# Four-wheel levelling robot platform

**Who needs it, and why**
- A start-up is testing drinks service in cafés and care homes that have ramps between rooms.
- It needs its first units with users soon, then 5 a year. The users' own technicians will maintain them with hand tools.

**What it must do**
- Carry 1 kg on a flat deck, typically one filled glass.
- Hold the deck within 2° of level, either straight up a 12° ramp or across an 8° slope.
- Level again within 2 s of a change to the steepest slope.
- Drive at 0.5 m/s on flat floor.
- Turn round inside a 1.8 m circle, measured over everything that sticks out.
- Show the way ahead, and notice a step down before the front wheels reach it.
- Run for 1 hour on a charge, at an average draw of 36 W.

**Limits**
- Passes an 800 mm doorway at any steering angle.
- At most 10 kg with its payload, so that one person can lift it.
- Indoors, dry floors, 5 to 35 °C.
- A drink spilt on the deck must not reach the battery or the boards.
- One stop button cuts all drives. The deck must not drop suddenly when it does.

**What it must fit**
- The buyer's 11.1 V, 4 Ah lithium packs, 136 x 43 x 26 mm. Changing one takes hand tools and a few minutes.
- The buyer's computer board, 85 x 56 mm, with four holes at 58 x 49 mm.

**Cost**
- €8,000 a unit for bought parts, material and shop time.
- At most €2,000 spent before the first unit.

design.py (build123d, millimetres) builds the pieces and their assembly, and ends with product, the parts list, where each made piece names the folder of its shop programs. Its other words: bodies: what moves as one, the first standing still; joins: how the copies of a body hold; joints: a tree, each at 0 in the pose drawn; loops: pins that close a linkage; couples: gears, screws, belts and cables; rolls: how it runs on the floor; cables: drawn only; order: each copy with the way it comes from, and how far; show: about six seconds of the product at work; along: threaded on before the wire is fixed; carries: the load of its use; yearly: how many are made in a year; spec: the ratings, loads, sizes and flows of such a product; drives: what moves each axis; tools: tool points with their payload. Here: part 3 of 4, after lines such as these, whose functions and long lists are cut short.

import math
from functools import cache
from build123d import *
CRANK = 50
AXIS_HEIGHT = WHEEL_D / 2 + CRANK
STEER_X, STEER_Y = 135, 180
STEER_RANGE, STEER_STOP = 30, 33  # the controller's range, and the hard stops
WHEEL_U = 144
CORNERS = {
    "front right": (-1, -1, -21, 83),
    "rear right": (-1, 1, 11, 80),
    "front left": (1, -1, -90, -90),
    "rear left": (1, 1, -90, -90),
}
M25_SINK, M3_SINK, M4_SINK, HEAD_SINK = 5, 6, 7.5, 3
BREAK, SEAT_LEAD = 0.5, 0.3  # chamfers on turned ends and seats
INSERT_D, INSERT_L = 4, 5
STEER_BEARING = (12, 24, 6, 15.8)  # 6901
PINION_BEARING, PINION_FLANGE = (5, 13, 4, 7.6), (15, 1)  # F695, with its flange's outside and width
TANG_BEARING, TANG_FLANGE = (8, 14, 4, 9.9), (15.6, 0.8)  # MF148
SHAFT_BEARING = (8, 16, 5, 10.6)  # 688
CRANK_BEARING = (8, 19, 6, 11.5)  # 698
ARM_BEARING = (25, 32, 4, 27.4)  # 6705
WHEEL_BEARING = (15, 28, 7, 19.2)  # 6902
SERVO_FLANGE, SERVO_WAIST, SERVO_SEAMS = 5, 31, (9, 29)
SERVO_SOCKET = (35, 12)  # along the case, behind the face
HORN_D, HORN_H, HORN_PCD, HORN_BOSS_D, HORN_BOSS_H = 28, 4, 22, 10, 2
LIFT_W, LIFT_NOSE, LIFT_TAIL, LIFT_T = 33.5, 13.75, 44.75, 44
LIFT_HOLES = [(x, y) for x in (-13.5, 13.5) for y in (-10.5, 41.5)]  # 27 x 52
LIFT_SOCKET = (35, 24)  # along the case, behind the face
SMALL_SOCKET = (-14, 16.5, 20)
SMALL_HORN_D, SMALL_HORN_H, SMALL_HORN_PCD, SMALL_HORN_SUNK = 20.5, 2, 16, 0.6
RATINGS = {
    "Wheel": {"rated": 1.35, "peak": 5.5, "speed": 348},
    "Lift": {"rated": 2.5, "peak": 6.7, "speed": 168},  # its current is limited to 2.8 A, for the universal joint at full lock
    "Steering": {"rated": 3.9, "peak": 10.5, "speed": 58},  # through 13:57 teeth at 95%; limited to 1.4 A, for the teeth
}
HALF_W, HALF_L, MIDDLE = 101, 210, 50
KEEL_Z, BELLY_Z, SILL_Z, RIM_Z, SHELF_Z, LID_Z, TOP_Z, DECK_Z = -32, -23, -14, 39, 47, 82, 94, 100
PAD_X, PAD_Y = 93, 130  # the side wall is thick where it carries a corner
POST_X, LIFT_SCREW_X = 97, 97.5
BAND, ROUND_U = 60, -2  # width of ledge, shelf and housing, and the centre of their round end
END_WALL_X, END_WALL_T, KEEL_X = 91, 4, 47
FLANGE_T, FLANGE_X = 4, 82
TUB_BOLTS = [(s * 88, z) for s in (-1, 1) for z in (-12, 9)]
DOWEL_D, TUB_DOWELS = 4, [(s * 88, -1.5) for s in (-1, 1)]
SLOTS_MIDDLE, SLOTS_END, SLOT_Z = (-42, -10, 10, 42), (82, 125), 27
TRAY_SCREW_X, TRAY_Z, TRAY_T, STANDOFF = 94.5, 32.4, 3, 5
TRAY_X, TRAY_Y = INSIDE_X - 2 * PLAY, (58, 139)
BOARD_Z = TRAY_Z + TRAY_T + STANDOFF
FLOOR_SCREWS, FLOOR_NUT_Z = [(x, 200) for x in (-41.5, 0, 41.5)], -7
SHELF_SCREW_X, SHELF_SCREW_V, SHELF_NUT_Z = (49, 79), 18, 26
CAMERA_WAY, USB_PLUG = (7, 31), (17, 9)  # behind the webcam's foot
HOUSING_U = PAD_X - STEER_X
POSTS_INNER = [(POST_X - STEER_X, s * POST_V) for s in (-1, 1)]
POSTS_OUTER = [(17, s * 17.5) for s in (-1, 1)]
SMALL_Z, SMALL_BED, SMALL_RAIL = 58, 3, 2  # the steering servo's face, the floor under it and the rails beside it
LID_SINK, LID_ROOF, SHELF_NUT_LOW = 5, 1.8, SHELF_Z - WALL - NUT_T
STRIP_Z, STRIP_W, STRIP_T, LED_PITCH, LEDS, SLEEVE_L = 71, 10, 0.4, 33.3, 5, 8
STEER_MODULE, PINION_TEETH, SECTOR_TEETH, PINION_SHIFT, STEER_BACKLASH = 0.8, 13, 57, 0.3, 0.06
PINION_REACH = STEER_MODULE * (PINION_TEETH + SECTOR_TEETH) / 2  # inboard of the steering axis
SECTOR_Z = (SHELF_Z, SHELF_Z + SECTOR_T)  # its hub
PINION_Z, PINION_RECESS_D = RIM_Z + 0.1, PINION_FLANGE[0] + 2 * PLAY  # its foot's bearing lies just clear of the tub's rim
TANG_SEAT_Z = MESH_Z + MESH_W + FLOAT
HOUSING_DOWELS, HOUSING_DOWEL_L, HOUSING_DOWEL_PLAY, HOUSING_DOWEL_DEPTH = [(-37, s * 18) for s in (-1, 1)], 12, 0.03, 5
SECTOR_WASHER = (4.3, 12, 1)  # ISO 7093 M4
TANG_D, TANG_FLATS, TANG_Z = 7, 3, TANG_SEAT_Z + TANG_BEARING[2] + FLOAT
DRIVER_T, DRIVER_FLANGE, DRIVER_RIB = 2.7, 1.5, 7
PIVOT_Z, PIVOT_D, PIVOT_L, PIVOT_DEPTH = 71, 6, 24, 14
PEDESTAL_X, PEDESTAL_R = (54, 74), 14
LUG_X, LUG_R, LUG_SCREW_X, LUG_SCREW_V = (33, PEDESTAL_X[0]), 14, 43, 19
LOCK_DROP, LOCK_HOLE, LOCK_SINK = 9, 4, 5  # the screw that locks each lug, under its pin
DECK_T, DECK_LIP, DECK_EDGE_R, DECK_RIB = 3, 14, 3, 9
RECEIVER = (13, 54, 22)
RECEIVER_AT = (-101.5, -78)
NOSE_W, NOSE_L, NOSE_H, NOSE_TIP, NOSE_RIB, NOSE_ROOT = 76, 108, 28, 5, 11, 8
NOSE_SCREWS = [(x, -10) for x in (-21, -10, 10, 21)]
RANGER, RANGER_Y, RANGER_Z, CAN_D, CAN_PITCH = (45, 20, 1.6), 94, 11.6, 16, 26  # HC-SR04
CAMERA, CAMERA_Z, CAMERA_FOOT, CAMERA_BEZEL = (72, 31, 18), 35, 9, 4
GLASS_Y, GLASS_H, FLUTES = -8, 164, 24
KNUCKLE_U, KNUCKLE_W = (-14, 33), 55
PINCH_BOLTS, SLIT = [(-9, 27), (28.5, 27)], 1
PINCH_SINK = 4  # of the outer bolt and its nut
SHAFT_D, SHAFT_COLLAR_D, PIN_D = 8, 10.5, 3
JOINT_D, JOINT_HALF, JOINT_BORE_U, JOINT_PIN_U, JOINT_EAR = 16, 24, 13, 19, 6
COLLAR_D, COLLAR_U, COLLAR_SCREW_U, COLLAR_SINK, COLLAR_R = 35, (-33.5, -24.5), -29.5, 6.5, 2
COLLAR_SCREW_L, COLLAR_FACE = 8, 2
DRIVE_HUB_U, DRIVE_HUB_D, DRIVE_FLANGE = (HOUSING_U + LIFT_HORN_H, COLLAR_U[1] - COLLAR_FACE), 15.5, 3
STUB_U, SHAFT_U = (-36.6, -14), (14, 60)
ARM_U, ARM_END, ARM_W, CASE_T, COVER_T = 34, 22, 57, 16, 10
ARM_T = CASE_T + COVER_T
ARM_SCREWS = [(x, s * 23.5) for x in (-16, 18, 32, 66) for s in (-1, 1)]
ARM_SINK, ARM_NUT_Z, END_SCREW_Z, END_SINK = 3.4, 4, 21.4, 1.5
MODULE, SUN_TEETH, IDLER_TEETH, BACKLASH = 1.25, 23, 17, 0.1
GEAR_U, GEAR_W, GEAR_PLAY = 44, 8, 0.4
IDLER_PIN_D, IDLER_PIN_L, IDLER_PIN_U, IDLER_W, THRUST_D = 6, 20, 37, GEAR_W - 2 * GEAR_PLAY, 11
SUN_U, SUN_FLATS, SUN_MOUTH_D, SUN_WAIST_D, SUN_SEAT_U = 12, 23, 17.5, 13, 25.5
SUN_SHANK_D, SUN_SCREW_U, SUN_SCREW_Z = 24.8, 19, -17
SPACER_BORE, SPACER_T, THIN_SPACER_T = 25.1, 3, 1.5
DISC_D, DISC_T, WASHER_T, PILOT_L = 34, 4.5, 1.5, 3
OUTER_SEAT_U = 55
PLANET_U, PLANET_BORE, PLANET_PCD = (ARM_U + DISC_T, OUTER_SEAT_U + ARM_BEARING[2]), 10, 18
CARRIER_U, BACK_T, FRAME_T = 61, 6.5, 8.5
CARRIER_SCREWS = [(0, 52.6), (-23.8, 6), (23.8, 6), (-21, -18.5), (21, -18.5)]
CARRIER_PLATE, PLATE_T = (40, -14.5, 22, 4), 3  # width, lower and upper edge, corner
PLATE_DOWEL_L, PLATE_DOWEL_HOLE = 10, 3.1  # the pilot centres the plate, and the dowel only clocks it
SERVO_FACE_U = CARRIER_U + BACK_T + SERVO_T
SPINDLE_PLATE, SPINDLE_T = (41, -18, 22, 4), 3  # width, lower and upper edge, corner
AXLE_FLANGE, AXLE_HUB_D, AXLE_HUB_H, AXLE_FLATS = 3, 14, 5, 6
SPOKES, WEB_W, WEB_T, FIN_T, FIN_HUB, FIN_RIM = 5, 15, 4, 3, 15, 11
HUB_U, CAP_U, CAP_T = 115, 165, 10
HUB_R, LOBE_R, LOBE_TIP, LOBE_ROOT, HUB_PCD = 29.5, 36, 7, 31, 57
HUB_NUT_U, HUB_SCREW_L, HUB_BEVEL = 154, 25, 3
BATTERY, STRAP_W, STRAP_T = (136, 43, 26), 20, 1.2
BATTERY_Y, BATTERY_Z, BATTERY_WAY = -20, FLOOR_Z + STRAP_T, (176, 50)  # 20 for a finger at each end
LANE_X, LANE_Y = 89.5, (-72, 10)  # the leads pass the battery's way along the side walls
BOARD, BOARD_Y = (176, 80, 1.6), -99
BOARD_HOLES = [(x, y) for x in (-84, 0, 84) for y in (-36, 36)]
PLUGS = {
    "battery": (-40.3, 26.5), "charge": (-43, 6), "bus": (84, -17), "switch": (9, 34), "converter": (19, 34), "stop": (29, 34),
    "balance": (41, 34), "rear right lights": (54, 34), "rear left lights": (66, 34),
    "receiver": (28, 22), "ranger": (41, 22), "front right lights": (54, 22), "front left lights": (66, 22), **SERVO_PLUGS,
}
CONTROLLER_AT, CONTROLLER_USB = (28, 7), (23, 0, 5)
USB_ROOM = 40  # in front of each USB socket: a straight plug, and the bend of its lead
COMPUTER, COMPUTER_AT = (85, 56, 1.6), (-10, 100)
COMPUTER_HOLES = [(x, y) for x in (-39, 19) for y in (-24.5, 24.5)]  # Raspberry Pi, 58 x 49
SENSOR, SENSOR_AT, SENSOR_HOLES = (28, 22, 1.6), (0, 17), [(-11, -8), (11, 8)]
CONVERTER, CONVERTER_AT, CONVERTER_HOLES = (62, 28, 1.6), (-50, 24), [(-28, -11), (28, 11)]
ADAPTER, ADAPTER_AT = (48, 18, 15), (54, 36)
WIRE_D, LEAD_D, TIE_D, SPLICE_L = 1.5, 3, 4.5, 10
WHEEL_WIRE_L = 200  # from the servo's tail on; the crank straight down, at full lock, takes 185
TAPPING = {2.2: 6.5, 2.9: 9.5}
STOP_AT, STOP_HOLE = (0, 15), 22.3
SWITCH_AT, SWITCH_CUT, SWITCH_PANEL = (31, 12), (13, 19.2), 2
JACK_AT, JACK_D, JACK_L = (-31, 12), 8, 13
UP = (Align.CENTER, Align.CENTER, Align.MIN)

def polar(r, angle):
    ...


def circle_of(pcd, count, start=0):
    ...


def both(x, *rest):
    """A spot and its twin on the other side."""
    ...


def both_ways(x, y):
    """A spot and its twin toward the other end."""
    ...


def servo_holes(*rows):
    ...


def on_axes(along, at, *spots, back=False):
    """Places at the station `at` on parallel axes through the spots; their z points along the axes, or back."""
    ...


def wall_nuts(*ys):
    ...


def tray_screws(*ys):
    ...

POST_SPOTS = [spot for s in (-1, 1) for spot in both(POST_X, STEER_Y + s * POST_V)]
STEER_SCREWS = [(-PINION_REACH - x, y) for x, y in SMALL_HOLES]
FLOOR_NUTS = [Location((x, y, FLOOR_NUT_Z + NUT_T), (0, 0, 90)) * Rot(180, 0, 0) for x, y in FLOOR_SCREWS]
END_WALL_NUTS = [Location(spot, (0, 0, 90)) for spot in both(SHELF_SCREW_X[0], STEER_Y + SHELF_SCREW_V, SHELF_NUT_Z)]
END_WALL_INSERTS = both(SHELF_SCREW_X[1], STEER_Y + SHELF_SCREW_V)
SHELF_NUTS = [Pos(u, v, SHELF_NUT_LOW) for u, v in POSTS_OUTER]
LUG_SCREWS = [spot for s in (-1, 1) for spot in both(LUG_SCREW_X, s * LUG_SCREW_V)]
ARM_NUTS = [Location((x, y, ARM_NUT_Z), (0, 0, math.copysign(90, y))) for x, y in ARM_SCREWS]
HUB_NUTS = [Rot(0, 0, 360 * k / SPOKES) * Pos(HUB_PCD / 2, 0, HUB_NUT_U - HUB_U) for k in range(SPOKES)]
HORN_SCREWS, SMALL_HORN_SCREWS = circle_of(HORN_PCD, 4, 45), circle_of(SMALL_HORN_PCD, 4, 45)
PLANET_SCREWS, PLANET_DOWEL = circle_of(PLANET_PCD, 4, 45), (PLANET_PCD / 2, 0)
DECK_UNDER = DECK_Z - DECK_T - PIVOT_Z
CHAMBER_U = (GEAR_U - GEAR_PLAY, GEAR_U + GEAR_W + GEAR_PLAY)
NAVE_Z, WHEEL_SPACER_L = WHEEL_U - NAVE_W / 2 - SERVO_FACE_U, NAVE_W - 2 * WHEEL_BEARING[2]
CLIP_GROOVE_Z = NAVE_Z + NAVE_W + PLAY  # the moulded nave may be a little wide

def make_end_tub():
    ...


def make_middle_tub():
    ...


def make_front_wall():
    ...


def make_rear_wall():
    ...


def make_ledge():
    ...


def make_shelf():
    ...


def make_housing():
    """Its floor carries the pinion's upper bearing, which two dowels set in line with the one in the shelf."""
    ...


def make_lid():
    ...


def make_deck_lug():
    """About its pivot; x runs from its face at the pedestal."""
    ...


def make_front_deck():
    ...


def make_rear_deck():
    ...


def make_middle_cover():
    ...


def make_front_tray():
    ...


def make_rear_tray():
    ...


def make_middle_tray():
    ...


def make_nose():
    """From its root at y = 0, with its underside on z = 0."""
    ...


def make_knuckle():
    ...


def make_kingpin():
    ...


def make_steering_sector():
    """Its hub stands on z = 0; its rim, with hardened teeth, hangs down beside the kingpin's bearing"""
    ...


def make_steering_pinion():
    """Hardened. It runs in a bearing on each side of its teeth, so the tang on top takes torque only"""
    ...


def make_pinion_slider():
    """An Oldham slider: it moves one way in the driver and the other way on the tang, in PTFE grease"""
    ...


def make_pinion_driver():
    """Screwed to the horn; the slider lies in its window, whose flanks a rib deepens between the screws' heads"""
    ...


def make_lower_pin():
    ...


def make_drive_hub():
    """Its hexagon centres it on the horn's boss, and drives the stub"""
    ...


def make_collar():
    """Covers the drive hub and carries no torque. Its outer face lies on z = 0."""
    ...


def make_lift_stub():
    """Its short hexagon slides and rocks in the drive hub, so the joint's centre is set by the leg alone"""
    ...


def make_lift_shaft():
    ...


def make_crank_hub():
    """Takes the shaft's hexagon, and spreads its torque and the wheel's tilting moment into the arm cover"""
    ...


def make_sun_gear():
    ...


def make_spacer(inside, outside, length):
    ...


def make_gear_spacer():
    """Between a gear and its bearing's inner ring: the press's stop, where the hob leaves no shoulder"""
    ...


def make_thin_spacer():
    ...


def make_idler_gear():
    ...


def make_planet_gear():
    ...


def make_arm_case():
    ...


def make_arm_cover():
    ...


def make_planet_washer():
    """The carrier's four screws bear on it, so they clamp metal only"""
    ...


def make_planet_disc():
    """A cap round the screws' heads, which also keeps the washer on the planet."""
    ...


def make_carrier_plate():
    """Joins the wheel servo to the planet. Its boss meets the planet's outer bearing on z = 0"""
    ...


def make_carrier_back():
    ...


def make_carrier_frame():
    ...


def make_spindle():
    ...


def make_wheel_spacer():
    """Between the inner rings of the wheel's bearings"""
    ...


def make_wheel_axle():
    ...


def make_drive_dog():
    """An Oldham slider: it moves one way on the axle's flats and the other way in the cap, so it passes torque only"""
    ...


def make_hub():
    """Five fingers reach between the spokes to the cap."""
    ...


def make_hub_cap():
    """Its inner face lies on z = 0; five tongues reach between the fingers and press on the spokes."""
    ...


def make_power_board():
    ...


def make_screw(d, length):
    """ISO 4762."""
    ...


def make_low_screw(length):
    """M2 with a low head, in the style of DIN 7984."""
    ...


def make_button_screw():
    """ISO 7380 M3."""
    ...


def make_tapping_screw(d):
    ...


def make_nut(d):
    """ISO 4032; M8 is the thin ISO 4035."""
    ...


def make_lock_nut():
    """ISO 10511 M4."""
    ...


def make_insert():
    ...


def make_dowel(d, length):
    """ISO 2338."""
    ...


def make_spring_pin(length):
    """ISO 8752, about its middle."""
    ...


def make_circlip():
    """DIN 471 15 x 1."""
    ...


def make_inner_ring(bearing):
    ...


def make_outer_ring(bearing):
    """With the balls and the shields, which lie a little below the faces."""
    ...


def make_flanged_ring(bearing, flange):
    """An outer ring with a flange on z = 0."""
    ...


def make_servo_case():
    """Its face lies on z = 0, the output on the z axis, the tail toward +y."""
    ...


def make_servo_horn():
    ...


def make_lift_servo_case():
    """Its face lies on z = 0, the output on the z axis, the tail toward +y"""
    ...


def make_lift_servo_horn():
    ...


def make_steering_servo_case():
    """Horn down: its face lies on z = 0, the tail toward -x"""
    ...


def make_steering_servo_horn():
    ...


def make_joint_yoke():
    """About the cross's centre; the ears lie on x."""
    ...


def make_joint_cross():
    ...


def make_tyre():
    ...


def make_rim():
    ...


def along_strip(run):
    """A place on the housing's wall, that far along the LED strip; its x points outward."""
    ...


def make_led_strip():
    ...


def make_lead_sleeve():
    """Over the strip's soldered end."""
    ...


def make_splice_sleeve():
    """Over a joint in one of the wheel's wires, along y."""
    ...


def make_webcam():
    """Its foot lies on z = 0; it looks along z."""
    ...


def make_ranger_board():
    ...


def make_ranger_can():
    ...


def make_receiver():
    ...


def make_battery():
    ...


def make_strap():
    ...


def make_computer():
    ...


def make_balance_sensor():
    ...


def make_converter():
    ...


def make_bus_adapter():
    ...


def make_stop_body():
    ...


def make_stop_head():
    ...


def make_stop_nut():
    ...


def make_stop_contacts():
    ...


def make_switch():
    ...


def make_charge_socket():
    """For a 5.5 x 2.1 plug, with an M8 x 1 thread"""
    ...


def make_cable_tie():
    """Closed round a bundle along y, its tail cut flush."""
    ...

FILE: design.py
@cache
def make_glass():
    shoulder, rim = (36.8, 91), (38.5, GLASS_H)
    lean = math.degrees(math.atan2(rim[0] - shoulder[0], rim[1] - shoulder[1]))
    with BuildPart() as glass:
        with BuildSketch(Plane.XZ):
            with BuildLine():
                foot_and_stem = [(0, 69), (0, 0), (35, 0), (35, 2.5), (7, 9), (4, 16), (5.8, 54), (8, 59), (13, 65)]
                cut_band = [(22, 66), (27.5, 70), (27, 72), (32, 76), (31.5, 78), (35, 82), (34.3, 86)]
                Polyline(*foot_and_stem, *cut_band, shoulder, rim, (rim[0] - 2, GLASS_H), (34.8, 94))
                Spline((34.8, 94), (30, 83), (20, 73), (0, 69))
            make_face()
        revolve(axis=Axis.Z)
        with PolarLocations(0, FLUTES):
            with Locations(Pos(shoulder[0] + 9.3, 0, shoulder[1] - 3) * Rot(0, lean, 0)):
                Cylinder(10, GLASS_H, align=UP, mode=Mode.SUBTRACT)
    return glass.part


# ---------------------------------------------------------------- putting it together

places, bodies = {}, {"frame": []}
joins, joints, loops, couples, drives, order = [], [], [], [], [], []
X, Y, Z, BACK = (1, 0, 0), (0, 1, 0), (0, 0, 1), (0, 0, -1)
FLIP = Rot(180, 0, 0)
BODY = Pos(0, 0, AXIS_HEIGHT)
ENDS = {-1: BODY * Rot(0, 0, 180), 1: BODY}
NOSE = ENDS[-1] * Pos(0, HALF_L, KEEL_Z)


def spot(frame, *at):
    return [round(c, 3) for c in (frame * Pos(*at)).position] if at else [round(c, 3) for c in frame.position]


def toward(frame, way):
    return [round(c, 5) for c in (frame * Pos(way)).position - frame.position]

def at_level(frame, z, spots, back=False, along="z"):
    return [frame * at for at in on_axes(along, z, *spots, back=back)]


def put(piece, body, at):
    """Places one more copy of a piece on a body, and gives its name."""
    places.setdefault(piece, []).append(at)
    name = f"{piece}-{len(places[piece])}"
    bodies.setdefault(body, []).append(name)
    return name


def move(steps, names, frame, way, travel):
    steps.append({"put": list(names), "from": toward(frame, way), "travel": travel})


def fit(steps, piece, body, at, way=Z, travel=40, on=None, join="press"):
    """Fits one copy, or a list of copies, each coming from `way` in its own axes."""
    names, by_way = [], {}
    for place in at if isinstance(at, list) else [at]:
        names.append(put(piece, body, place))
        by_way.setdefault(tuple(toward(place, way)), []).append(names[-1])
        if on:
            joins.append([names[-1], on, join])
    steps.extend({"put": copies, "from": list(source), "travel": travel} for source, copies in by_way.items())
    return names if isinstance(at, list) else names[0]


def bring(steps, name, group, frame, way, travel):
    """Adds a group that was built aside."""
    steps.append({"group": name, "steps": group})
    move(steps, ["@" + name], frame, way, travel)


def screws(steps, body, d, length, at, reach=0):
    return fit(steps, f"Screw M{d}x{length}", body, at, travel=reach or length + 1)


def slot_nuts(steps, body, frame, seats, travel=12):
    fit(steps, "Nut M3", body, [frame * seat for seat in seats], X, travel)


def inserts(steps, body, host, at):
    fit(steps, "Insert", body, at, travel=INSERT_L + 1, on=host)


def bearing(steps, kind, at, way, inner_body, outer_body, seat):
    """Presses a bearing into its seat, and gives its inner ring."""
    inner, outer = put(f"{kind} bearing inner ring", inner_body, at), put(f"{kind} bearing outer ring", outer_body, at)
    joins.append([outer, seat, "press"])
    move(steps, [outer, inner], at, way, 10)
    return inner


def hinge(name, on, frame, axis=Z, **more):
    joints.append({"name": name, "type": "hinge", "on": on, "moves": name, "at": spot(frame), "axis": toward(frame, axis), **more})


def servo(kind, at, joint, on, turn=0, output=None):
    """A servo's case on one body, and its horn on the joint's own or on a geared output."""
    pair = [put(f"{kind} servo", on, at), put(f"{kind} servo horn", output or joint, at * Rot(0, 0, turn))]
    drives.append({"joint": joint, "by": pair, **RATINGS[kind]})
    return pair


class Corner:
    """The frames and body names of one corner. Across the corner x is outward; from the axle on."""

    def __init__(self, name, side, end, arm, hub):
        self.name, self.side, self.end, self.hand = name, side, end, side * end
        self.angle = arm if side > 0 else 180 - arm
        self.base = BODY * Pos(side * STEER_X, end * STEER_Y) * Rot(0, 0, 90 - 90 * side)
        self.sector = self.base * Rot(0, 0, 180)
        self.pinion = self.sector * Pos(PINION_REACH, 0)
        self.axle = self.base * Plane.YZ.location
        self.arm = self.axle * Rot(0, 0, self.angle)
        self.carrier = self.axle * Pos(*polar(CRANK, self.angle))
        self.spin = hub if side > 0 else 180 - hub
        self.wheel = self.carrier * Rot(0, 0, self.spin)
        self.steer, self.rotor, self.lift, self.cross, self.crank, self.idler, self.upright, self.drive = (
            f"{name} {part}" for part in ("steering", "pinion", "lift", "cross", "crank", "idler", "carrier", "wheel"))


corners = [Corner(name, *pose) for name, pose in CORNERS.items()]


def build_tubs():
    fit(order, "Middle tub", "frame", BODY)
    slot_nuts(order, "frame", BODY, wall_nuts(*SLOTS_MIDDLE))
    for end in ENDS.values():
        fit(order, "Tub dowel", "frame", at_level(end, MIDDLE - FLANGE_T, TUB_DOWELS, along="y"), travel=5, on="Middle tub-1")
        tub = fit(order, "End tub", "frame", end, Y, 20)
        for at in at_level(end, MIDDLE + FLANGE_T, TUB_BOLTS, along="y"):  # down into the tub, out to the wall, then home
            order.append({"put": [put("Screw M4x14", "frame", at)], "path": [toward(at, (0, 0, 16)), [-at.position.X / 4, 0, 0], [0, 0, 60]]})
        fit(order, "Lock nut", "frame", at_level(end, MIDDLE - FLANGE_T, TUB_BOLTS, True, "y"), travel=20)
        slot_nuts(order, "frame", end, wall_nuts(*SLOTS_END))
        inserts(order, "frame", tub, at_level(end, RIM_Z, POST_SPOTS) + at_level(end, BELLY_Z, POST_SPOTS, True))
        fit(order, "Tub dowel", "frame", at_level(end, RIM_Z - FLANGE_T, both(POST_X, STEER_Y)), travel=5, on=tub)


def build_lift_drive(c):
    face = c.axle * Pos(0, 0, HOUSING_U) * Rot(0, 0, 90 * c.hand)
    pair = servo("Lift", face, c.lift, "frame", c.angle - 90 * c.hand)
    order.append({"put": pair, "path": [toward(face, (0, 0, -12)), [0, 0, 70]]})
    screws(order, "frame", 2.5, 8, at_level(face, LIFT_SCREW_X - PAD_X, LIFT_HOLES))
    fit(order, "Drive hub", c.lift, c.arm * Pos(0, 0, DRIVE_HUB_U[0]))
    screws(order, c.lift, 2.5, 6, at_level(c.arm, DRIVE_HUB_U[0] + DRIVE_FLANGE, HORN_SCREWS))
    steps, rim, spots = [], DRIVE_HUB_D / 2 + COLLAR_SCREW_L, [(0, COLLAR_SCREW_U)]
    collar = fit(steps, "Collar", c.lift, c.arm * Pos(0, 0, COLLAR_U[1]))
    inserts(steps, c.lift, collar, at_level(c.arm, rim - BREAK, spots, along="y"))
    bring(order, f"{c.name} collar", steps, c.arm, Z, 20)
    screws(order, c.lift, 3, COLLAR_SCREW_L, at_level(c.arm, rim, spots, along="y"))


def build_end_walls():
    for name, end in (("Front wall", ENDS[-1]), ("Rear wall", ENDS[1])):
        steps = []
        wall = fit(steps, name, "frame", end)
        slot_nuts(steps, "frame", end, FLOOR_NUTS + END_WALL_NUTS, 15)
        inserts(steps, "frame", wall, at_level(end, RIM_Z, END_WALL_INSERTS))
        if name == "Front wall":
            inserts(steps, "frame", wall, at_level(end, HALF_L, NOSE_SCREWS, along="y"))
        else:
            panel, = at_level(end, HALF_L, [STOP_AT], along="y")
            move(steps, [put("Stop button", "frame", panel), put("Stop button head", "stop button", panel)], panel, Z, 20)
            fit(steps, "Stop button nut", "frame", panel * Pos(0, 0, -END_WALL_T), BACK)
            fit(steps, "Stop button contacts", "frame", panel, BACK)
            fit(steps, "Main switch", "frame", at_level(end, HALF_L, [SWITCH_AT], along="y"), travel=20, on=wall, join="snap")
            panel_seat, = at_level(end, HALF_L, [JACK_AT], along="y")
            fit(steps, "Charge socket", "frame", panel_seat, travel=20)
            fit(steps, "Socket nut", "frame", panel_seat * Pos(0, 0, -SWITCH_PANEL) * FLIP, travel=20)
            joints.append({"name": "stop button", "type": "slide", "on": "frame", "moves": "stop button", "at": spot(panel, 0, 0, 39),
                           "axis": toward(panel, BACK), "range": [0, 5]})
        bring(order, name.lower(), steps, end, Y, 60)
        screws(order, "frame", 3, 20, at_level(end, BELLY_Z, FLOOR_SCREWS, True))


def build_shaft(c):
    """Stub, universal joint and shaft, pinned together. The inboard bearing is pressed up to the bare shaft's collar first."""
    steps, group, inner = [], [], c.arm * Rot(0, 0, 90) * FLIP
    shaft = fit(group, "Lift shaft", c.crank, c.arm * Pos(0, 0, SHAFT_U[0]))
    seat = c.axle * Pos(0, 0, SUN_SEAT_U)
    rings = [put("Shaft bearing outer ring", c.steer, seat), put("Shaft bearing inner ring", c.crank, seat)]
    move(group, rings, seat, Z, 40)
    joins.append([rings[1], shaft, "press"])
    yokes = [put("Joint yoke", c.lift, inner), put("Joint yoke", c.crank, c.arm)]
    steps.append({"put": [*yokes, put("Joint cross", c.cross, c.arm)]})
    stub = fit(steps, "Lift stub", c.lift, c.arm * Pos(0, 0, STUB_U[0]), BACK, 15)
    bring(steps, f"{c.name} journal", group, c.axle, Z, 15)
    for frame, body, host in ((inner, c.lift, stub), (c.arm, c.crank, shaft)):
        fit(steps, "Joint pin", body, at_level(frame, 0, [(0, JOINT_PIN_U)], along="x"), travel=18, on=host)
    return steps, shaft


def build_carrier(c):
    steps, body, face = [], c.upright, c.carrier * Pos(0, 0, SERVO_FACE_U)
    back = fit(steps, "Carrier back", body, c.carrier * Pos(0, 0, CARRIER_U))
    inserts(steps, body, back, at_level(c.carrier, CARRIER_U + BACK_T, CARRIER_SCREWS))
    plate = fit(steps, "Carrier plate", body, c.carrier * Pos(0, 0, PLANET_U[1]), travel=15)
    fit(steps, "Plate dowel", body, at_level(c.carrier, PLANET_U[1] - PLATE_DOWEL_L / 2, [PLANET_DOWEL]), BACK, 10, on=plate)
    fit(steps, "Carrier frame", body, c.carrier * Pos(0, 0, CARRIER_U), travel=20)
    screws(steps, body, 3, 14, at_level(c.carrier, CARRIER_U + BACK_T + FRAME_T, CARRIER_SCREWS))
    move(steps, servo("Wheel", face, c.drive, body, c.spin), face, Z, 20)
    screws(steps, body, 2.5, 8, at_level(c.carrier, CARRIER_U + BACK_T - PLATE_T, servo_holes(0, 1, 2), True))
    fit(steps, "Wheel axle", c.drive, c.wheel * Pos(0, 0, SERVO_FACE_U + HORN_H))
    screws(steps, c.drive, 2.5, 6, at_level(c.wheel, SERVO_FACE_U + HORN_H + AXLE_FLANGE, HORN_SCREWS))
    spindle = fit(steps, "Spindle", body, face, travel=65)
    screws(steps, body, 2.5, 8, at_level(face, SPINDLE_T, servo_holes(0, 1)))
    return steps, spindle


def build_wheel(c):
    steps, middle, seat = [], c.wheel * Pos(0, 0, WHEEL_U), Pos(0, 0, WHEEL_SPACER_L / 2)
    rim = put("Rim", c.drive, middle)
    steps.append({"put": [rim, put("Tyre", c.drive, middle)]})
    bearing(steps, "Wheel", middle * FLIP * seat, Z, c.upright, c.drive, rim)
    fit(steps, "Wheel spacer", c.upright, middle * FLIP * seat * FLIP, travel=30)
    bearing(steps, "Wheel", middle * seat, Z, c.upright, c.drive, rim)
    hub = c.wheel * Pos(0, 0, HUB_U)
    fit(steps, "Hub", c.drive, hub, BACK, 60)
    slot_nuts(steps, c.drive, hub, HUB_NUTS)
    return steps


def build_knuckle(c):
    steps, body, (inner, outer) = [], c.steer, PINCH_BOLTS
    knuckle = fit(steps, "Knuckle", body, c.base)
    fit(steps, "Lower pin", body, c.base * Pos(0, 0, BELLY_Z), BACK, 10, on=knuckle)
    fit(steps, "Kingpin", body, c.base, travel=20, on=knuckle, join="clamp")
    for bolt, length, v in ((inner, 60, KNUCKLE_W / 2), (outer, 50, KNUCKLE_W / 2 - PINCH_SINK)):
        screws(steps, body, 3, length, at_level(c.base, c.hand * v, [bolt], c.hand < 0, "y"))
        seat, = at_level(c.base, -c.hand * v, [bolt], c.hand > 0, "y")
        fit(steps, "Nut M3", body, seat * Rot(0, 0, 30), travel=6)
    return steps, knuckle


def build_arm(c):
    """Case, gears, knuckle, shaft and cover. Teeth, idler pin, universal joint and all hexagons get a PTFE grease that is safe on PLA."""
    steps, body = [], c.crank
    root, tip = c.arm * Pos(0, 0, ARM_U), c.arm * Pos(CRANK, 0)
    case = fit(steps, "Arm case", body, root)
    slot_nuts(steps, body, root, ARM_NUTS, 9)
    on_sun = bearing(steps, "Arm", root, BACK, c.steer, body, case)
    on_planet = [bearing(steps, "Arm", tip * Pos(0, 0, PLANET_U[0]), BACK, c.upright, body, case)]
    fit(steps, "Idler pin", body, c.arm * Pos(CRANK / 2, 0, IDLER_PIN_U), travel=15, on=case)

    group = []
    sun = fit(group, "Sun gear", c.steer, c.axle * Pos(0, 0, SUN_U))
    on_shaft = bearing(group, "Crank", c.axle * Pos(0, 0, GEAR_U + GEAR_W - CRANK_BEARING[2]), Z, body, c.steer, sun)
    for k in (1, 2):
        fit(group, "Gear spacer", c.steer, c.axle * Pos(0, 0, GEAR_U - k * SPACER_T), BACK, 35)
    bring(steps, f"{c.name} sun", group, c.axle, Z, 45)

    group = []
    planet = fit(group, "Planet gear", c.upright, c.carrier * Pos(0, 0, PLANET_U[0]))
    fit(group, "Thin spacer", c.upright, c.carrier * Pos(0, 0, GEAR_U - THIN_SPACER_T), BACK, 10)
    bring(steps, f"{c.name} planet", group, c.axle, Z, 20)
    fit(steps, "Planet washer", c.upright, c.carrier * Pos(0, 0, PLANET_U[0] - WASHER_T), BACK, 10)
    fit(steps, "Planet disc", c.upright, c.carrier * Pos(0, 0, ARM_U), BACK, 12, on=planet)
    group, knuckle = build_knuckle(c)
    bring(steps, f"{c.name} knuckle", group, c.axle, BACK, 30)  # the press backs the sun by its gear's face
    screws(steps, c.steer, 4, 8, at_level(c.base, SUN_SCREW_Z, [(SUN_SCREW_U, 0)], True))
    turn = Rot(0, 0, c.angle * SUN_TEETH / IDLER_TEETH)
    idler = fit(steps, "Idler gear", c.idler, c.arm * Pos(CRANK / 2, 0, GEAR_U + GEAR_PLAY) * turn, travel=15)
    fit(steps, "Gear spacer", c.upright, c.carrier * Pos(0, 0, GEAR_U + GEAR_W), travel=10)
    group, shaft = build_shaft(c)
    bring(steps, f"{c.name} shaft", group, c.axle, BACK, 80)  # the anvil backs the crank bearing's inner ring, and stops the shaft's end

    group = []
    cover = fit(group, "Arm cover", body, root)
    fit(group, "Crank hub", body, c.arm * Pos(0, 0, CHAMBER_U[1]), BACK, 12, on=cover)
    bring(steps, f"{c.name} cover", group, c.axle, Z, 15)
    on_planet.append(bearing(steps, "Arm", tip * Pos(0, 0, OUTER_SEAT_U), Z, c.upright, body, cover))
    screws(steps, body, 3, 20, at_level(root, ARM_T - ARM_SINK, ARM_SCREWS))  # once bearing and shaft have lined up the cover
    screws(steps, body, 3, 25, at_level(root, END_SINK - ARM_END, [(0, END_SCREW_Z)], True, "x"))
    joins.extend([[knuckle, sun, "press"], [on_sun, sun, "press"], *[[ring, planet, "press"] for ring in on_planet], [on_shaft, shaft, "press"]])
    couples.append({"follows": c.idler, "drive": c.crank, "ratio": SUN_TEETH / IDLER_TEETH, "between": [idler, sun]})
    couples.append({"follows": c.upright, "drive": c.idler, "ratio": -IDLER_TEETH / SUN_TEETH, "between": [planet, idler]})
    return steps


def build_leg(c):
    """The arm with its carrier and wheel."""
    steps = build_arm(c)
    group, spindle = build_carrier(c)
    bring(steps, f"{c.name} carrier", group, c.axle, Z, 15)
    screws(steps, c.upright, 3, 30, at_level(c.carrier, PLANET_U[0] - WASHER_T, PLANET_SCREWS, True))
    bring(steps, f"{c.name} wheel", build_wheel(c), c.axle, Z, 60)
    fit(steps, "Circlip", c.upright, c.carrier * Pos(0, 0, SERVO_FACE_U + CLIP_GROOVE_Z), travel=15, on=spindle, join="snap")
    fit(steps, "Drive dog", c.drive, c.wheel * Pos(0, 0, CAP_U), travel=10)
    fit(steps, "Hub cap", c.drive, c.wheel * Pos(0, 0, CAP_U), travel=30)
    fit(steps, "Button screw", c.drive, at_level(c.wheel, CAP_U + CAP_T, circle_of(HUB_PCD, SPOKES)), travel=HUB_SCREW_L + 1)

    # Two wheels of one side would meet if both cranks pointed inward and both steered inward over 12 degrees: the controller bars that.
    hinge(c.steer, "frame", c.base, range=[-STEER_RANGE, STEER_RANGE])
    hinge(c.rotor, "frame", c.pinion * Pos(0, 0, SHELF_Z))
    hinge(c.lift, "frame", c.axle)
    hinge(c.cross, c.lift, c.arm, Y)
    hinge(c.crank, c.steer, c.axle)
    hinge(c.idler, c.crank, c.arm * Pos(CRANK / 2, 0, GEAR_U))
    hinge(c.upright, c.crank, c.carrier * Pos(0, 0, GEAR_U))
    hinge(c.drive, c.upright, c.carrier * Pos(0, 0, WHEEL_U))
    loops.append({"between": [c.cross, c.crank], "at": spot(c.arm, JOINT_EAR, 0, 0), "axis": toward(c.arm, X)})
    return steps


def build_shelf(c):
    """The shelf with its bearings, pinion, dowels and deck pin; gives the steps and the pinion."""
    steps = []
    shelf = fit(steps, "Shelf", "frame", c.base)
    slot_nuts(steps, "frame", c.base, SHELF_NUTS)
    bearing(steps, "Steering", c.base * Pos(0, 0, RIM_Z), BACK, c.steer, "frame", shelf)
    ring = bearing(steps, "Pinion", c.pinion * Pos(0, 0, PINION_Z), BACK, c.rotor, "frame", shelf)
    pinion = fit(steps, "Steering pinion", c.rotor, c.pinion, travel=10, on=ring)  # an anvil backs the inner ring
    fit(steps, "Housing dowel", "frame", at_level(c.base, RIM_Z, HOUSING_DOWELS), travel=10, on=shelf)
    fit(steps, "Deck pin", "frame", at_level(c.base, PEDESTAL_X[0] + PIVOT_DEPTH - STEER_X, [(0, PIVOT_Z)], True, "x"), travel=16, on=shelf)
    return steps, pinion


def deck_pivot(end):
    return ENDS[end] * Pos(0, STEER_Y, PIVOT_Z)


def build_lug(c):
    """Pinned and screwed to the pedestal, so it stays put while its deck is off."""
    steps, at = [], deck_pivot(c.end) * Rot(0, 0, 90 - 90 * c.hand) * Pos(LUG_X[1], 0)
    lug = fit(steps, "Deck lug", "frame", at)
    inserts(steps, "frame", lug, at_level(at, DECK_UNDER, both_ways(LUG_SCREW_X - LUG_X[1], LUG_SCREW_V)) + at_level(at, 0, [(0, -LOCK_DROP)], along="x"))
    bring(order, f"{c.name} lug", steps, at, (-1, 0, 0), 12)
    seat, = at_level(at, PEDESTAL_X[1] - PEDESTAL_X[0] - LOCK_SINK, [(0, -LOCK_DROP)], along="x")
    order.append({"put": [put("Screw M3x20", "frame", seat)], "path": [toward(seat, (0, 0, 28)), [0, 0, 60]]})


def build_corner(c):
    bring(order, f"{c.name} leg", build_leg(c), c.base, X, 40)
    steps = []
    ledge = fit(steps, "Ledge", "frame", c.base)
    bearing(steps, "Steering", c.base * Pos(0, 0, BELLY_Z - STEER_BEARING[2]), Z, c.steer, "frame", ledge)
    bring(order, f"{c.name} ledge", steps, c.base, BACK, 20)
    screws(order, "frame", 3, 12, at_level(c.base, KEEL_Z + HEAD_SINK, POSTS_INNER, True))

    steps, pinion = build_shelf(c)
    bring(order, f"{c.name} shelf", steps, c.base, Z, 40)
    for x, length in zip(SHELF_SCREW_X, (25, 14)):
        screws(order, "frame", 3, length, c.base * Pos(x - STEER_X, c.hand * SHELF_SCREW_V, SHELF_Z))
    build_lug(c)
    sector = fit(order, "Steering sector", c.steer, c.sector * Pos(0, 0, SECTOR_Z[0]), travel=12)
    fit(order, "Sector washer", c.steer, c.base * Pos(0, 0, SECTOR_Z[1]), travel=5)
    screws(order, c.steer, 4, 8, c.base * Pos(0, 0, SECTOR_Z[1] + SECTOR_WASHER[2]))
    couples.append({"follows": c.rotor, "drive": c.steer, "ratio": -SECTOR_TEETH / PINION_TEETH, "between": [pinion, sector]})

    steps, group, horn = [], [], c.pinion * Pos(0, 0, SMALL_Z - SMALL_HORN_H) * FLIP  # built upside down, on the servo
    move(steps, servo("Steering", c.pinion * Pos(0, 0, SMALL_Z), c.steer, "frame", output=c.rotor), c.base, Z, 40)
    fit(steps, "Pinion driver", c.rotor, horn, travel=12)
    screws(steps, c.rotor, 2, 4, at_level(horn, DRIVER_FLANGE, SMALL_HORN_SCREWS))
    fit(steps, "Pinion slider", c.rotor, c.pinion * Pos(0, 0, TANG_Z), BACK, 5)
    housing = fit(group, "Housing", "frame", c.base)
    bearing(group, "Tang", c.pinion * Pos(0, 0, TANG_SEAT_Z + TANG_BEARING[2]) * FLIP, BACK, c.rotor, "frame", housing)
    bring(steps, f"{c.name} tang bearing", group, c.base, BACK, 40)
    screws(steps, "frame", 2.5, 6, at_level(c.base, SMALL_Z - SMALL_BED, STEER_SCREWS, True))
    bring(order, f"{c.name} housing", steps, c.base, Z, 40)

    band = c.base * Pos(0, 0, STRIP_Z + STRIP_W / 2) * (FLIP if c.hand > 0 else Rot())
    strip = fit(order, "LED strip", "frame", band, X, 75, on=housing, join="glue")
    fit(order, "Lead sleeve", "frame", band * along_strip(LEDS * LED_PITCH), X, 10, on=strip, join="glue")


def build_electrics():
    for name, end, ys in (("Front tray", ENDS[-1], SLOTS_END), ("Middle tray", BODY, SLOTS_MIDDLE), ("Rear tray", BODY, SLOTS_END)):
        fit(order, name, "frame", BODY, travel=70)
        screws(order, "frame", 3, 10, at_level(end, TRAY_Z + TRAY_T, tray_screws(*ys)))
    for name, at, size, holes, d in (("Power board", (0, BOARD_Y), BOARD, BOARD_HOLES, 2.9), ("Computer", COMPUTER_AT, COMPUTER, COMPUTER_HOLES, 2.2),
                                     ("Balance sensor", SENSOR_AT, SENSOR, SENSOR_HOLES, 2.2), ("Converter", CONVERTER_AT, CONVERTER, CONVERTER_HOLES, 2.2)):
        seat = BODY * Pos(*at, BOARD_Z)
        fit(order, name, "frame", seat, travel=60)
        fit(order, f"Tapping screw {d}", "frame", at_level(seat, size[2], holes), travel=TAPPING[d] + 1)
    fit(order, "Bus adapter", "frame", BODY * Pos(*ADAPTER_AT, TRAY_Z + TRAY_T), on="Middle tray-1", join="glue")  # by foam tape
    fit(order, "Receiver", "frame", BODY * Pos(*RECEIVER_AT, RIM_Z), on="End tub-1", join="glue")
    fit(order, "Nose", "frame", NOSE, Y)
    screws(order, "frame", 3, 14, at_level(ENDS[-1], HALF_L + NOSE_ROOT, NOSE_SCREWS, along="y"))
    seat = NOSE * Pos(0, RANGER_Y, RANGER_Z)
    move(order, [put("Ranger", "frame", seat), *[put("Ranger can", "frame", seat * Pos(x, y)) for x, y in both(CAN_PITCH / 2, 0)]], seat, Z, 20)
    joins.append(["Ranger-1", "Nose-1", "glue"])
    fit(order, "Webcam", "frame", BODY * Pos(0, -HALF_L, CAMERA_Z) * Rot(90, 0, 0), on="Front wall-1", join="glue")
    cradle = BODY * Pos(0, BATTERY_Y, BATTERY_Z)  # last in and first out, with only the rear deck off
    fit(order, "Battery", "frame", cradle, travel=130)
    order.append({"put": [put("Battery strap", "frame", cradle)], "in_place": "threaded"})


def close_up():
    for c in corners:
        fit(order, "Lid", "frame", c.base)
        screws(order, "frame", 3, 60, at_level(c.base, TOP_Z - LID_SINK, POSTS_INNER))
        screws(order, "frame", 3, 50, at_level(c.base, TOP_Z - LID_SINK, POSTS_OUTER))
    # The decks don't swing: each is screwed down on its two lugs, and lifts straight off
    for name, end in (("Front deck", -1), ("Rear deck", 1)):
        pivot = deck_pivot(end)
        order.append({"put": [put(name, "frame", pivot)], "from": list(Z), "travel": 70})
        screws(order, "frame", 3, 8, at_level(pivot, DECK_UNDER + DECK_T, LUG_SCREWS))
    fit(order, "Middle cover", "frame", BODY, travel=70, on="Rear deck-1", join="glue")
    fit(order, "Glass", "frame", BODY * Pos(0, GLASS_Y, DECK_Z), on="Middle cover-1", join="rests")


build_tubs()
for corner in corners:
    build_lift_drive(corner)
build_end_walls()
for corner in corners:
    build_corner(corner)
build_electrics()
close_up()

# ---------------------------------------------------------------- wiring

cables = []
BOARD_TOP = BOARD_Z + BOARD[2]
BUS_CORES = ("black", "red", "yellow")


def lay(d, finish, path, frame=BODY, moving="frame", legs=0):
    """A cable that rounds the corners of its path; its last `legs` go with the moving body."""
    points, through = [Vector(spot(frame, *corner)) for corner in path], []
    last = len(points) - 2
    for k, (a, b) in enumerate(zip(points, points[1:])):
        length, way = (b - a).length, (b - a).normalized()
        setback = min(length if k in (0, last) else length / 2 - 3 * (length > 24), 50)
        for run in sorted({round(0 if k == 0 else setback, 2), round(length - (0 if k == last else setback), 2)}):
            through.append([moving if k > last - legs else "frame", [round(c, 2) for c in a + way * run], [round(c, 3) for c in way]])
    cables.append({"d": d, "finish": f"{finish} plastic", "through": through})


def lay_cores(d, finishes, path):
    """A lead of loose cores, which stay side by side to both ends."""
    for k, finish in enumerate(finishes):
        aside = Vector(d, 0, d) * (k - (len(finishes) - 1) / 2)
        points = [Vector(corner) + aside for corner in path]
        for end, neighbour in ((0, 1), (-1, -2)):
            way = (points[neighbour] - points[end]).normalized()
            points[end] -= way * way.dot(aside)
        lay(d, finish, [tuple(point) for point in points])


def on_leg(start, end):
    """The middle of a cable's leg, with y along it."""
    way = Vector(end) - Vector(start)
    return Plane(Vector(start) + way / 2, x_dir=way.cross(Vector(0, -1, 0)), z_dir=way).location * Rot(90, 0, 0)


def tie(frame, body, start, end, turn=135):
    """A cable tie in the middle of a leg, its head turned up or outward."""
    order.append({"put": [put("Cable tie", body, frame * on_leg(start, end) * Rot(0, turn, 0))], "in_place": "tied"})


def from_plug(name, height, aside=0):
    """The first leg of a cable, straight up from its plug on the power board."""
    x, y = PLUGS[name]
    return [(x + aside, y + BOARD_Y, BOARD_TOP), (x + aside, y + BOARD_Y, height)]


def lane(side, z, start=LANE_Y[0], end=LANE_Y[1]):
    """Along a side wall, past the battery's way."""
    return [(side * LANE_X, start, z), (side * LANE_X, end, z)]


def rounded_length(corners):
    """Length of a cable that rounds each corner between the middles of its legs."""
    points = [Vector(corner) for corner in corners]
    middles = [points[0], *[(a + b) / 2 for a, b in zip(points, points[1:])], points[-1]]
    sharp, cut = (sum((b - a).length for a, b in zip(line, line[1:])) for line in (points, middles))
    return (sharp + 2 * cut) / 3


def wire_wheel(c):
    """Three wires from the power board, through the housing, out of the lid and over the arm, with slack for the crank's whole turn."""
    v, z = polar(CRANK, c.angle)
    front, inboard, level = -c.side, -c.hand, SMALL_Z + SMALL_SOCKET[2]
    plug_u, plug_z = SERVO_FACE_U - SERVO_SOCKET[1], z + SERVO_SOCKET[0]
    upright, flat = Vector(0, 0, WIRE_D), Vector(0, WIRE_D * inboard, 0)
    body = [*from_plug(c.drive, 72), *lane(c.side, 72) * (c.end > 0), (c.side * 72, c.end * 135, 72)]
    body = [(Vector(spot(c.base.inverse() * BODY, *at)), Vector(WIRE_D, 0, WIRE_D * bool(k))) for k, at in enumerate(body)]
    housing = [((u, inboard * beside, level), upright) for u, beside in ((-63, 18.6), (-32, 18.6), (-22, 21), (-8, 21), (6, 19))]
    for slack in range(40):  # all four have the same length outside, so arch and loop grow where the crank stands high
        loop = [((13, inboard * 10, 81), upright), ((18.5, 0, 87), (upright + flat) * 0.7), ((27, 0, 98), flat), ((39, v / 12, 101), flat),
                ((68, v / 4, 100 + z / 4 + slack / 4), flat), ((100 + slack / 3, v / 2 + front * 8, 94 + 0.75 * z + slack / 2), flat),
                ((plug_u + 14, v + front * 24, z + 64), flat), ((plug_u, v + front * (36 + slack), plug_z), flat + upright),
                ((plug_u, v + front * (SERVO_WAIST / 2 - 3), plug_z), upright)]
        if rounded_length(at for at, _ in loop) >= WHEEL_WIRE_L:
            break
    for k in (-1, 0, 1):
        lay(WIRE_D, "white", [tuple(Vector(at) + spread * k) for at, spread in body + housing + loop], c.base, c.upright, 3)
    tie(c.base, "frame", housing[0][0], housing[1][0], -45 - 90 * c.hand)  # strain relief: it can't pass the housing's notch
    for leg, owner in ((2, "frame"), (3, "frame"), (5, c.upright), (6, c.upright)):
        tie(c.base, owner, loop[leg][0], loop[leg + 1][0])
    before, bend, after = (Vector(at) + flat for at, _ in loop[2:5])
    splice = on_leg(bend + (before - bend) / 4, bend + (after - bend) / 4)
    order.append({"put": [put("Splice sleeve", "frame", c.base * splice)], "in_place": "threaded"})


def wire_corner(c):
    """Leads from the power board to the lift servo, the steering servo and the LED strip"""
    s, e = c.side, c.end
    lift = (s * (PAD_X - LIFT_SOCKET[1]), e * (STEER_Y - LIFT_SOCKET[0]))
    socket_y, socket_z = e * (STEER_Y - SMALL_SOCKET[1]), SMALL_Z + SMALL_SOCKET[2]
    strip_y, strip_z = e * (STEER_Y - BAND / 2 - 1.2), STRIP_Z + STRIP_W / 2
    strip_x = s * (STEER_X + along_strip(LEDS * LED_PITCH).position.X)

    def rearward(name, z):
        return [*from_plug(name, z), *lane(s, z) * (e > 0)]

    lay_cores(WIRE_D, BUS_CORES, [*rearward(c.lift, 67), (*lift, 67), (*lift, LIFT_W / 2 - 3)])
    lay_cores(WIRE_D, BUS_CORES, [*rearward(c.steer, socket_z), (s * 62, e * 135, socket_z), (s * 62, socket_y, socket_z),
                                  (s * (STEER_X - PINION_REACH - SMALL_SOCKET[0]), socket_y, socket_z)])
    lay_cores(1, ("red", "green", "black"), [*rearward(f"{c.name} lights", 62 if e > 0 else 74), (s * 76, e * 120, strip_z), (s * 78, strip_y, strip_z),
                                             (strip_x, strip_y, strip_z)])

def wire_body():
    """Supply, switches, sensors and USB leads"""
    high, under = 70, 20
    for finish, way in (("red", 1), ("black", -1)):  # the XT60 faces the battery, and is pulled with only the rear deck off
        (x, y), z = PLUGS["battery"], BOARD_TOP + 4
        lay(LEAD_D, finish, [(x + way * 3.6, y + BOARD_Y, z), (x + way * 3.6, BATTERY_Y, z), (x + way * 3.6, BATTERY_Y, BATTERY_Z + BATTERY[2])])
    for way in (-1, 1):
        x, z = SWITCH_AT
        lay(2, "red", [*from_plug("switch", high, way * 2), *lane(1, 57 + way, end=105), (60 + way, 120, 57), (x + 12 + way, 120, under),
                       (x, 160, z + way * 3.5), (x, HALF_L - 17, z + way * 3.5)])
        z = STOP_AT[1]
        lay(WIRE_D, "yellow", [*from_plug("stop", high, way * 1.25), *lane(1, 53 + way * 0.8, end=100), (54 + way, 114, 53), (36 + way, 114, under),
                               (way * 25, 140, z), (way * 25, HALF_L - 39, z), (way * 14, HALF_L - 39, z)])
        x, z = JACK_AT
        lay(WIRE_D, ("black", "red")[way > 0], [*from_plug("charge", high, way * 1.25), *lane(-1, 53 + way * 0.8, end=70), (-72 + way, 100, 53),
                                                (-68 + way, 104, under), (x + way * 1.5, 140, under), (x + way * 1.5, 165, z), (x + way * 1.5, HALF_L - JACK_L, z)])

    # Each of these is one sheath round all the cores of its plug
    x, y = CONVERTER_AT
    top, supply = BOARD_TOP + 10, (COMPUTER_AT[0] - 31.5, COMPUTER_AT[1] - 29, BOARD_TOP + 1.6)
    lay(LEAD_D, "red", [*from_plug("converter", high + 4), (-60, LANE_Y[0] - 8, high + 4), *lane(-1, 57, end=0), (x - 26, y, high), (x - 26, y, top)])
    lay(LEAD_D, "black", [(x + 26, y, top), (x + 26, y, high), (supply[0], y + 12, high), (supply[0], y + 14, supply[2]), supply])
    x, y = SENSOR_AT[0] + 2, SENSOR_AT[1] - 7.5
    lay(2.5, "grey", [*from_plug("balance", high), *lane(1, 50, end=y), (50, y, high), (x, y, high), (x, y, BOARD_TOP + 2)])
    x, y = RECEIVER_AT
    socket = (x + RECEIVER[0] / 2 - 3, y + 15, RIM_Z + RECEIVER[2] / 2)
    lay(2, "grey", [*from_plug("receiver", high + 8), (-66, socket[1], high + 8), (-78, *socket[1:]), socket])

    x, y = ADAPTER_AT
    z, half = TRAY_Z + TRAY_T + ADAPTER[2] / 2, ADAPTER[0] / 2
    usb = [(COMPUTER_AT[0] + 37, COMPUTER_AT[1] + dy, BOARD_TOP + dz) for dy in (-19, -1) for dz in (4, 12)]
    turn = COMPUTER_AT[0] + COMPUTER[0] / 2 + USB_ROOM + 5
    lay(2.5, "black", [*from_plug("bus", 64), (LANE_X + 2, -95, 64), *lane(1, z + 4, end=y), (x + half - 4, y, z)])
    x -= half + USB_ROOM
    lay(LEAD_D, "black", [(x + USB_ROOM + 4, y, z), (x, y, z), (x, y + 22, z), (turn, y + 22, z), (turn, *usb[0][1:]), usb[0]])
    start = (CONTROLLER_AT[0] + CONTROLLER_USB[0], CONTROLLER_AT[1] + BOARD_Y, BOARD_TOP + CONTROLLER_USB[2])
    lay(LEAD_D, "blue", [start, (start[0] + USB_ROOM, *start[1:]), *lane(1, 43.5, end=45), (LANE_X, *usb[1][1:]), usb[1]])  # from the controller's own USB socket
    x, z, gap = -CAMERA_WAY[0], CAMERA_WAY[1], -TRAY_Y[1] - 5.5
    lay(LEAD_D, "#2b303a", [(x, -HALF_L - 1, z), (x, gap - 25, z), (x + 25, gap, z - 8), (45, gap, z - 8), (45, gap, 63), (LANE_X + 4, -130, 63),
                            (LANE_X + 4, -100, 40), *lane(1, 40, end=45), (LANE_X, *usb[2][1:]), usb[2]])


def wire_ranger():
    """Four wires from under the front deck, tied together above the webcam, then behind it and down to the nose: supply, trigger, echo, ground."""
    plug = (-HALF_L - RANGER_Y + 24, KEEL_Z + RANGER_Z + RANGER[2] + 4.2)
    gathered = [(10, -190, 62), (26, -HALF_L - 4.5, 52)]
    for k, finish in enumerate(("yellow", "red", "black", "blue")):
        aside, (dx, dz) = (k - 1.5) * 2.5, polar(1.4, 90 * k)
        lay(WIRE_D, finish, [*from_plug("ranger", 66 + 2 * k, aside), (aside * 2 - 12, -158, 76 - 4 * k), *[(x + dx, y, z + dz) for x, y, z in gathered],
                             (36 + aside, -HALF_L - 4.5, 18), (34 + aside * 1.6, -228, 4), (14 + aside, -252, -8), (aside, plug[0] + 10, plug[1]), (aside, *plug)])
    tie(BODY, "frame", *gathered)


for corner in corners:
    wire_wheel(corner)
    wire_corner(corner)
wire_body()
wire_ranger()

if __name__ == "__main__":
    assembly = Compound(children=[
        *[at * make_middle_tub() for at in places["Middle tub"]],  # Middle tub
        *[at * make_dowel(DOWEL_D, 2 * FLANGE_T) for at in places["Tub dowel"]],  # Tub dowel
        *[at * make_end_tub() for at in places["End tub"]],  # End tub
        *[at * make_lift_servo_case() for at in places["Lift servo"]],  # Lift servo
        *[at * make_lift_servo_horn() for at in places["Lift servo horn"]],  # Lift servo horn
        *[at * make_drive_hub() for at in places["Drive hub"]],  # Drive hub
        *[at * make_collar() for at in places["Collar"]],  # Collar
        *[at * make_front_wall() for at in places["Front wall"]],  # Front wall
        *[at * make_rear_wall() for at in places["Rear wall"]],  # Rear wall
        *[at * make_stop_body() for at in places["Stop button"]],  # Stop button
        *[at * make_stop_head() for at in places["Stop button head"]],  # Stop button head
        *[at * make_stop_nut() for at in places["Stop button nut"]],  # Stop button nut
        *[at * make_stop_contacts() for at in places["Stop button contacts"]],  # Stop button contacts
        *[at * make_switch() for at in places["Main switch"]],  # Main switch
        *[at * make_charge_socket() for at in places["Charge socket"]],  # Charge socket
        *[at * make_nut(JACK_D) for at in places["Socket nut"]],  # Socket nut
        *[at * make_arm_case() for at in places["Arm case"]],  # Arm case
        *[at * make_inner_ring(ARM_BEARING) for at in places["Arm bearing inner ring"]],  # Arm bearing inner ring
        *[at * make_outer_ring(ARM_BEARING) for at in places["Arm bearing outer ring"]],  # Arm bearing outer ring
        *[at * make_dowel(IDLER_PIN_D, IDLER_PIN_L) for at in places["Idler pin"]],  # Idler pin
        *[at * make_sun_gear() for at in places["Sun gear"]],  # Sun gear
        *[at * make_inner_ring(SHAFT_BEARING) for at in places["Shaft bearing inner ring"]],  # Shaft bearing inner ring
        *[at * make_outer_ring(SHAFT_BEARING) for at in places["Shaft bearing outer ring"]],  # Shaft bearing outer ring
        *[at * make_inner_ring(CRANK_BEARING) for at in places["Crank bearing inner ring"]],  # Crank bearing inner ring
        *[at * make_outer_ring(CRANK_BEARING) for at in places["Crank bearing outer ring"]],  # Crank bearing outer ring
        *[at * make_gear_spacer() for at in places["Gear spacer"]],  # Gear spacer
        *[at * make_thin_spacer() for at in places["Thin spacer"]],  # Thin spacer
        *[at * make_idler_gear() for at in places["Idler gear"]],  # Idler gear
        *[at * make_planet_gear() for at in places["Planet gear"]],  # Planet gear
        *[at * make_arm_cover() for at in places["Arm cover"]],  # Arm cover
        *[at * make_crank_hub() for at in places["Crank hub"]],  # Crank hub
        *[at * make_joint_yoke() for at in places["Joint yoke"]],  # Joint yoke
        *[at * make_joint_cross() for at in places["Joint cross"]],  # Joint cross
        *[at * make_lift_stub() for at in places["Lift stub"]],  # Lift stub
        *[at * make_lift_shaft() for at in places["Lift shaft"]],  # Lift shaft
        *[at * make_spring_pin(JOINT_D) for at in places["Joint pin"]],  # Joint pin
        *[at * make_carrier_back() for at in places["Carrier back"]],  # Carrier back
        *[at * make_carrier_plate() for at in places["Carrier plate"]],  # Carrier plate
        *[at * make_dowel(PIN_D, PLATE_DOWEL_L) for at in places["Plate dowel"]],  # Plate dowel
        *[at * make_carrier_frame() for at in places["Carrier frame"]],  # Carrier frame
        *[at * make_servo_case() for at in places["Wheel servo"]],  # Wheel servo
        *[at * make_servo_horn() for at in places["Wheel servo horn"]],  # Wheel servo horn
        *[at * make_wheel_axle() for at in places["Wheel axle"]],  # Wheel axle
        *[at * make_spindle() for at in places["Spindle"]],  # Spindle
        *[at * make_planet_washer() for at in places["Planet washer"]],  # Planet washer
        *[at * make_planet_disc() for at in places["Planet disc"]],  # Planet disc
        *[at * make_rim() for at in places["Rim"]],  # Rim
        *[at * make_tyre() for at in places["Tyre"]],  # Tyre
        *[at * make_inner_ring(WHEEL_BEARING) for at in places["Wheel bearing inner ring"]],  # Wheel bearing inner ring
        *[at * make_outer_ring(WHEEL_BEARING) for at in places["Wheel bearing outer ring"]],  # Wheel bearing outer ring
        *[at * make_wheel_spacer() for at in places["Wheel spacer"]],  # Wheel spacer
        *[at * make_hub() for at in places["Hub"]],  # Hub
        *[at * make_circlip() for at in places["Circlip"]],  # Circlip
        *[at * make_drive_dog() for at in places["Drive dog"]],  # Drive dog
        *[at * make_hub_cap() for at in places["Hub cap"]],  # Hub cap
        *[at * make_button_screw() for at in places["Button screw"]],  # Button screw
        *[at * make_knuckle() for at in places["Knuckle"]],  # Knuckle
        *[at * make_lower_pin() for at in places["Lower pin"]],  # Lower pin
        *[at * make_ledge() for at in places["Ledge"]],  # Ledge
        *[at * make_inner_ring(STEER_BEARING) for at in places["Steering bearing inner ring"]],  # Steering bearing inner ring
        *[at * make_outer_ring(STEER_BEARING) for at in places["Steering bearing outer ring"]],  # Steering bearing outer ring
        *[at * make_shelf() for at in places["Shelf"]],  # Shelf
        *[at * make_dowel(PIVOT_D, PIVOT_L) for at in places["Deck pin"]],  # Deck pin
        *[at * make_housing() for at in places["Housing"]],  # Housing
        *[at * make_steering_servo_case() for at in places["Steering servo"]],  # Steering servo
        *[at * make_steering_servo_horn() for at in places["Steering servo horn"]],  # Steering servo horn
        *[at * make_kingpin() for at in places["Kingpin"]],  # Kingpin
        *[at * make_steering_sector() for at in places["Steering sector"]],  # Steering sector
        *[at * make_spacer(*SECTOR_WASHER) for at in places["Sector washer"]],  # Sector washer
        *[at * make_steering_pinion() for at in places["Steering pinion"]],  # Steering pinion
        *[at * make_pinion_driver() for at in places["Pinion driver"]],  # Pinion driver
        *[at * make_pinion_slider() for at in places["Pinion slider"]],  # Pinion slider
        *[at * make_inner_ring(PINION_BEARING) for at in places["Pinion bearing inner ring"]],  # Pinion bearing inner ring
        *[at * make_flanged_ring(PINION_BEARING, PINION_FLANGE) for at in places["Pinion bearing outer ring"]],  # Pinion bearing outer ring
        *[at * make_inner_ring(TANG_BEARING) for at in places["Tang bearing inner ring"]],  # Tang bearing inner ring
        *[at * make_flanged_ring(TANG_BEARING, TANG_FLANGE) for at in places["Tang bearing outer ring"]],  # Tang bearing outer ring
        *[at * make_dowel(DOWEL_D, HOUSING_DOWEL_L) for at in places["Housing dowel"]],  # Housing dowel
        *[at * make_led_strip() for at in places["LED strip"]],  # LED strip
        *[at * make_lead_sleeve() for at in places["Lead sleeve"]],  # Lead sleeve
        *[at * make_splice_sleeve() for at in places["Splice sleeve"]],  # Splice sleeve
        *[at * make_front_tray() for at in places["Front tray"]],  # Front tray
        *[at * make_middle_tray() for at in places["Middle tray"]],  # Middle tray
        *[at * make_rear_tray() for at in places["Rear tray"]],  # Rear tray
        *[at * make_power_board() for at in places["Power board"]],  # Power board
        *[at * make_computer() for at in places["Computer"]],  # Computer
        *[at * make_balance_sensor() for at in places["Balance sensor"]],  # Balance sensor
        *[at * make_converter() for at in places["Converter"]],  # Converter
        *[at * make_bus_adapter() for at in places["Bus adapter"]],  # Bus adapter
        *[at * make_receiver() for at in places["Receiver"]],  # Receiver
        *[at * make_nose() for at in places["Nose"]],  # Nose
        *[at * make_ranger_board() for at in places["Ranger"]],  # Ranger
        *[at * make_ranger_can() for at in places["Ranger can"]],  # Ranger can
        *[at * make_webcam() for at in places["Webcam"]],  # Webcam
        *[at * make_battery() for at in places["Battery"]],  # Battery
        *[at * make_strap() for at in places["Battery strap"]],  # Battery strap
        *[at * make_lid() for at in places["Lid"]],  # Lid
        *[at * make_deck_lug() for at in places["Deck lug"]],  # Deck lug
        *[at * make_front_deck() for at in places["Front deck"]],  # Front deck
        *[at * make_rear_deck() for at in places["Rear deck"]],  # Rear deck
        *[at * make_middle_cover() for at in places["Middle cover"]],  # Middle cover
        *[at * make_glass() for at in places["Glass"]],  # Glass
        *[at * make_cable_tie() for at in places["Cable tie"]],  # Cable tie
        *[at * make_nut(3) for at in places["Nut M3"]],  # Nut M3
        *[at * make_lock_nut() for at in places["Lock nut"]],  # Lock nut
        *[at * make_insert() for at in places["Insert"]],  # Insert
        *[at * make_tapping_screw(2.9) for at in places["Tapping screw 2.9"]],  # Tapping screw 2.9
        *[at * make_tapping_screw(2.2) for at in places["Tapping screw 2.2"]],  # Tapping screw 2.2
        *[at * make_low_screw(4) for at in places["Screw M2x4"]],  # Screw M2x4
        *[at * make_screw(2.5, 6) for at in places["Screw M2.5x6"]],  # Screw M2.5x6
        *[at * make_screw(2.5, 8) for at in places["Screw M2.5x8"]],  # Screw M2.5x8
        *[at * make_screw(3, 8) for at in places["Screw M3x8"]],  # Screw M3x8
        *[at * make_screw(3, 10) for at in places["Screw M3x10"]],  # Screw M3x10
        *[at * make_screw(3, 12) for at in places["Screw M3x12"]],  # Screw M3x12
        *[at * make_screw(3, 14) for at in places["Screw M3x14"]],  # Screw M3x14
        *[at * make_screw(3, 20) for at in places["Screw M3x20"]],  # Screw M3x20
        *[at * make_screw(3, 25) for at in places["Screw M3x25"]],  # Screw M3x25
        *[at * make_screw(3, 30) for at in places["Screw M3x30"]],  # Screw M3x30
        *[at * make_screw(3, 50) for at in places["Screw M3x50"]],  # Screw M3x50
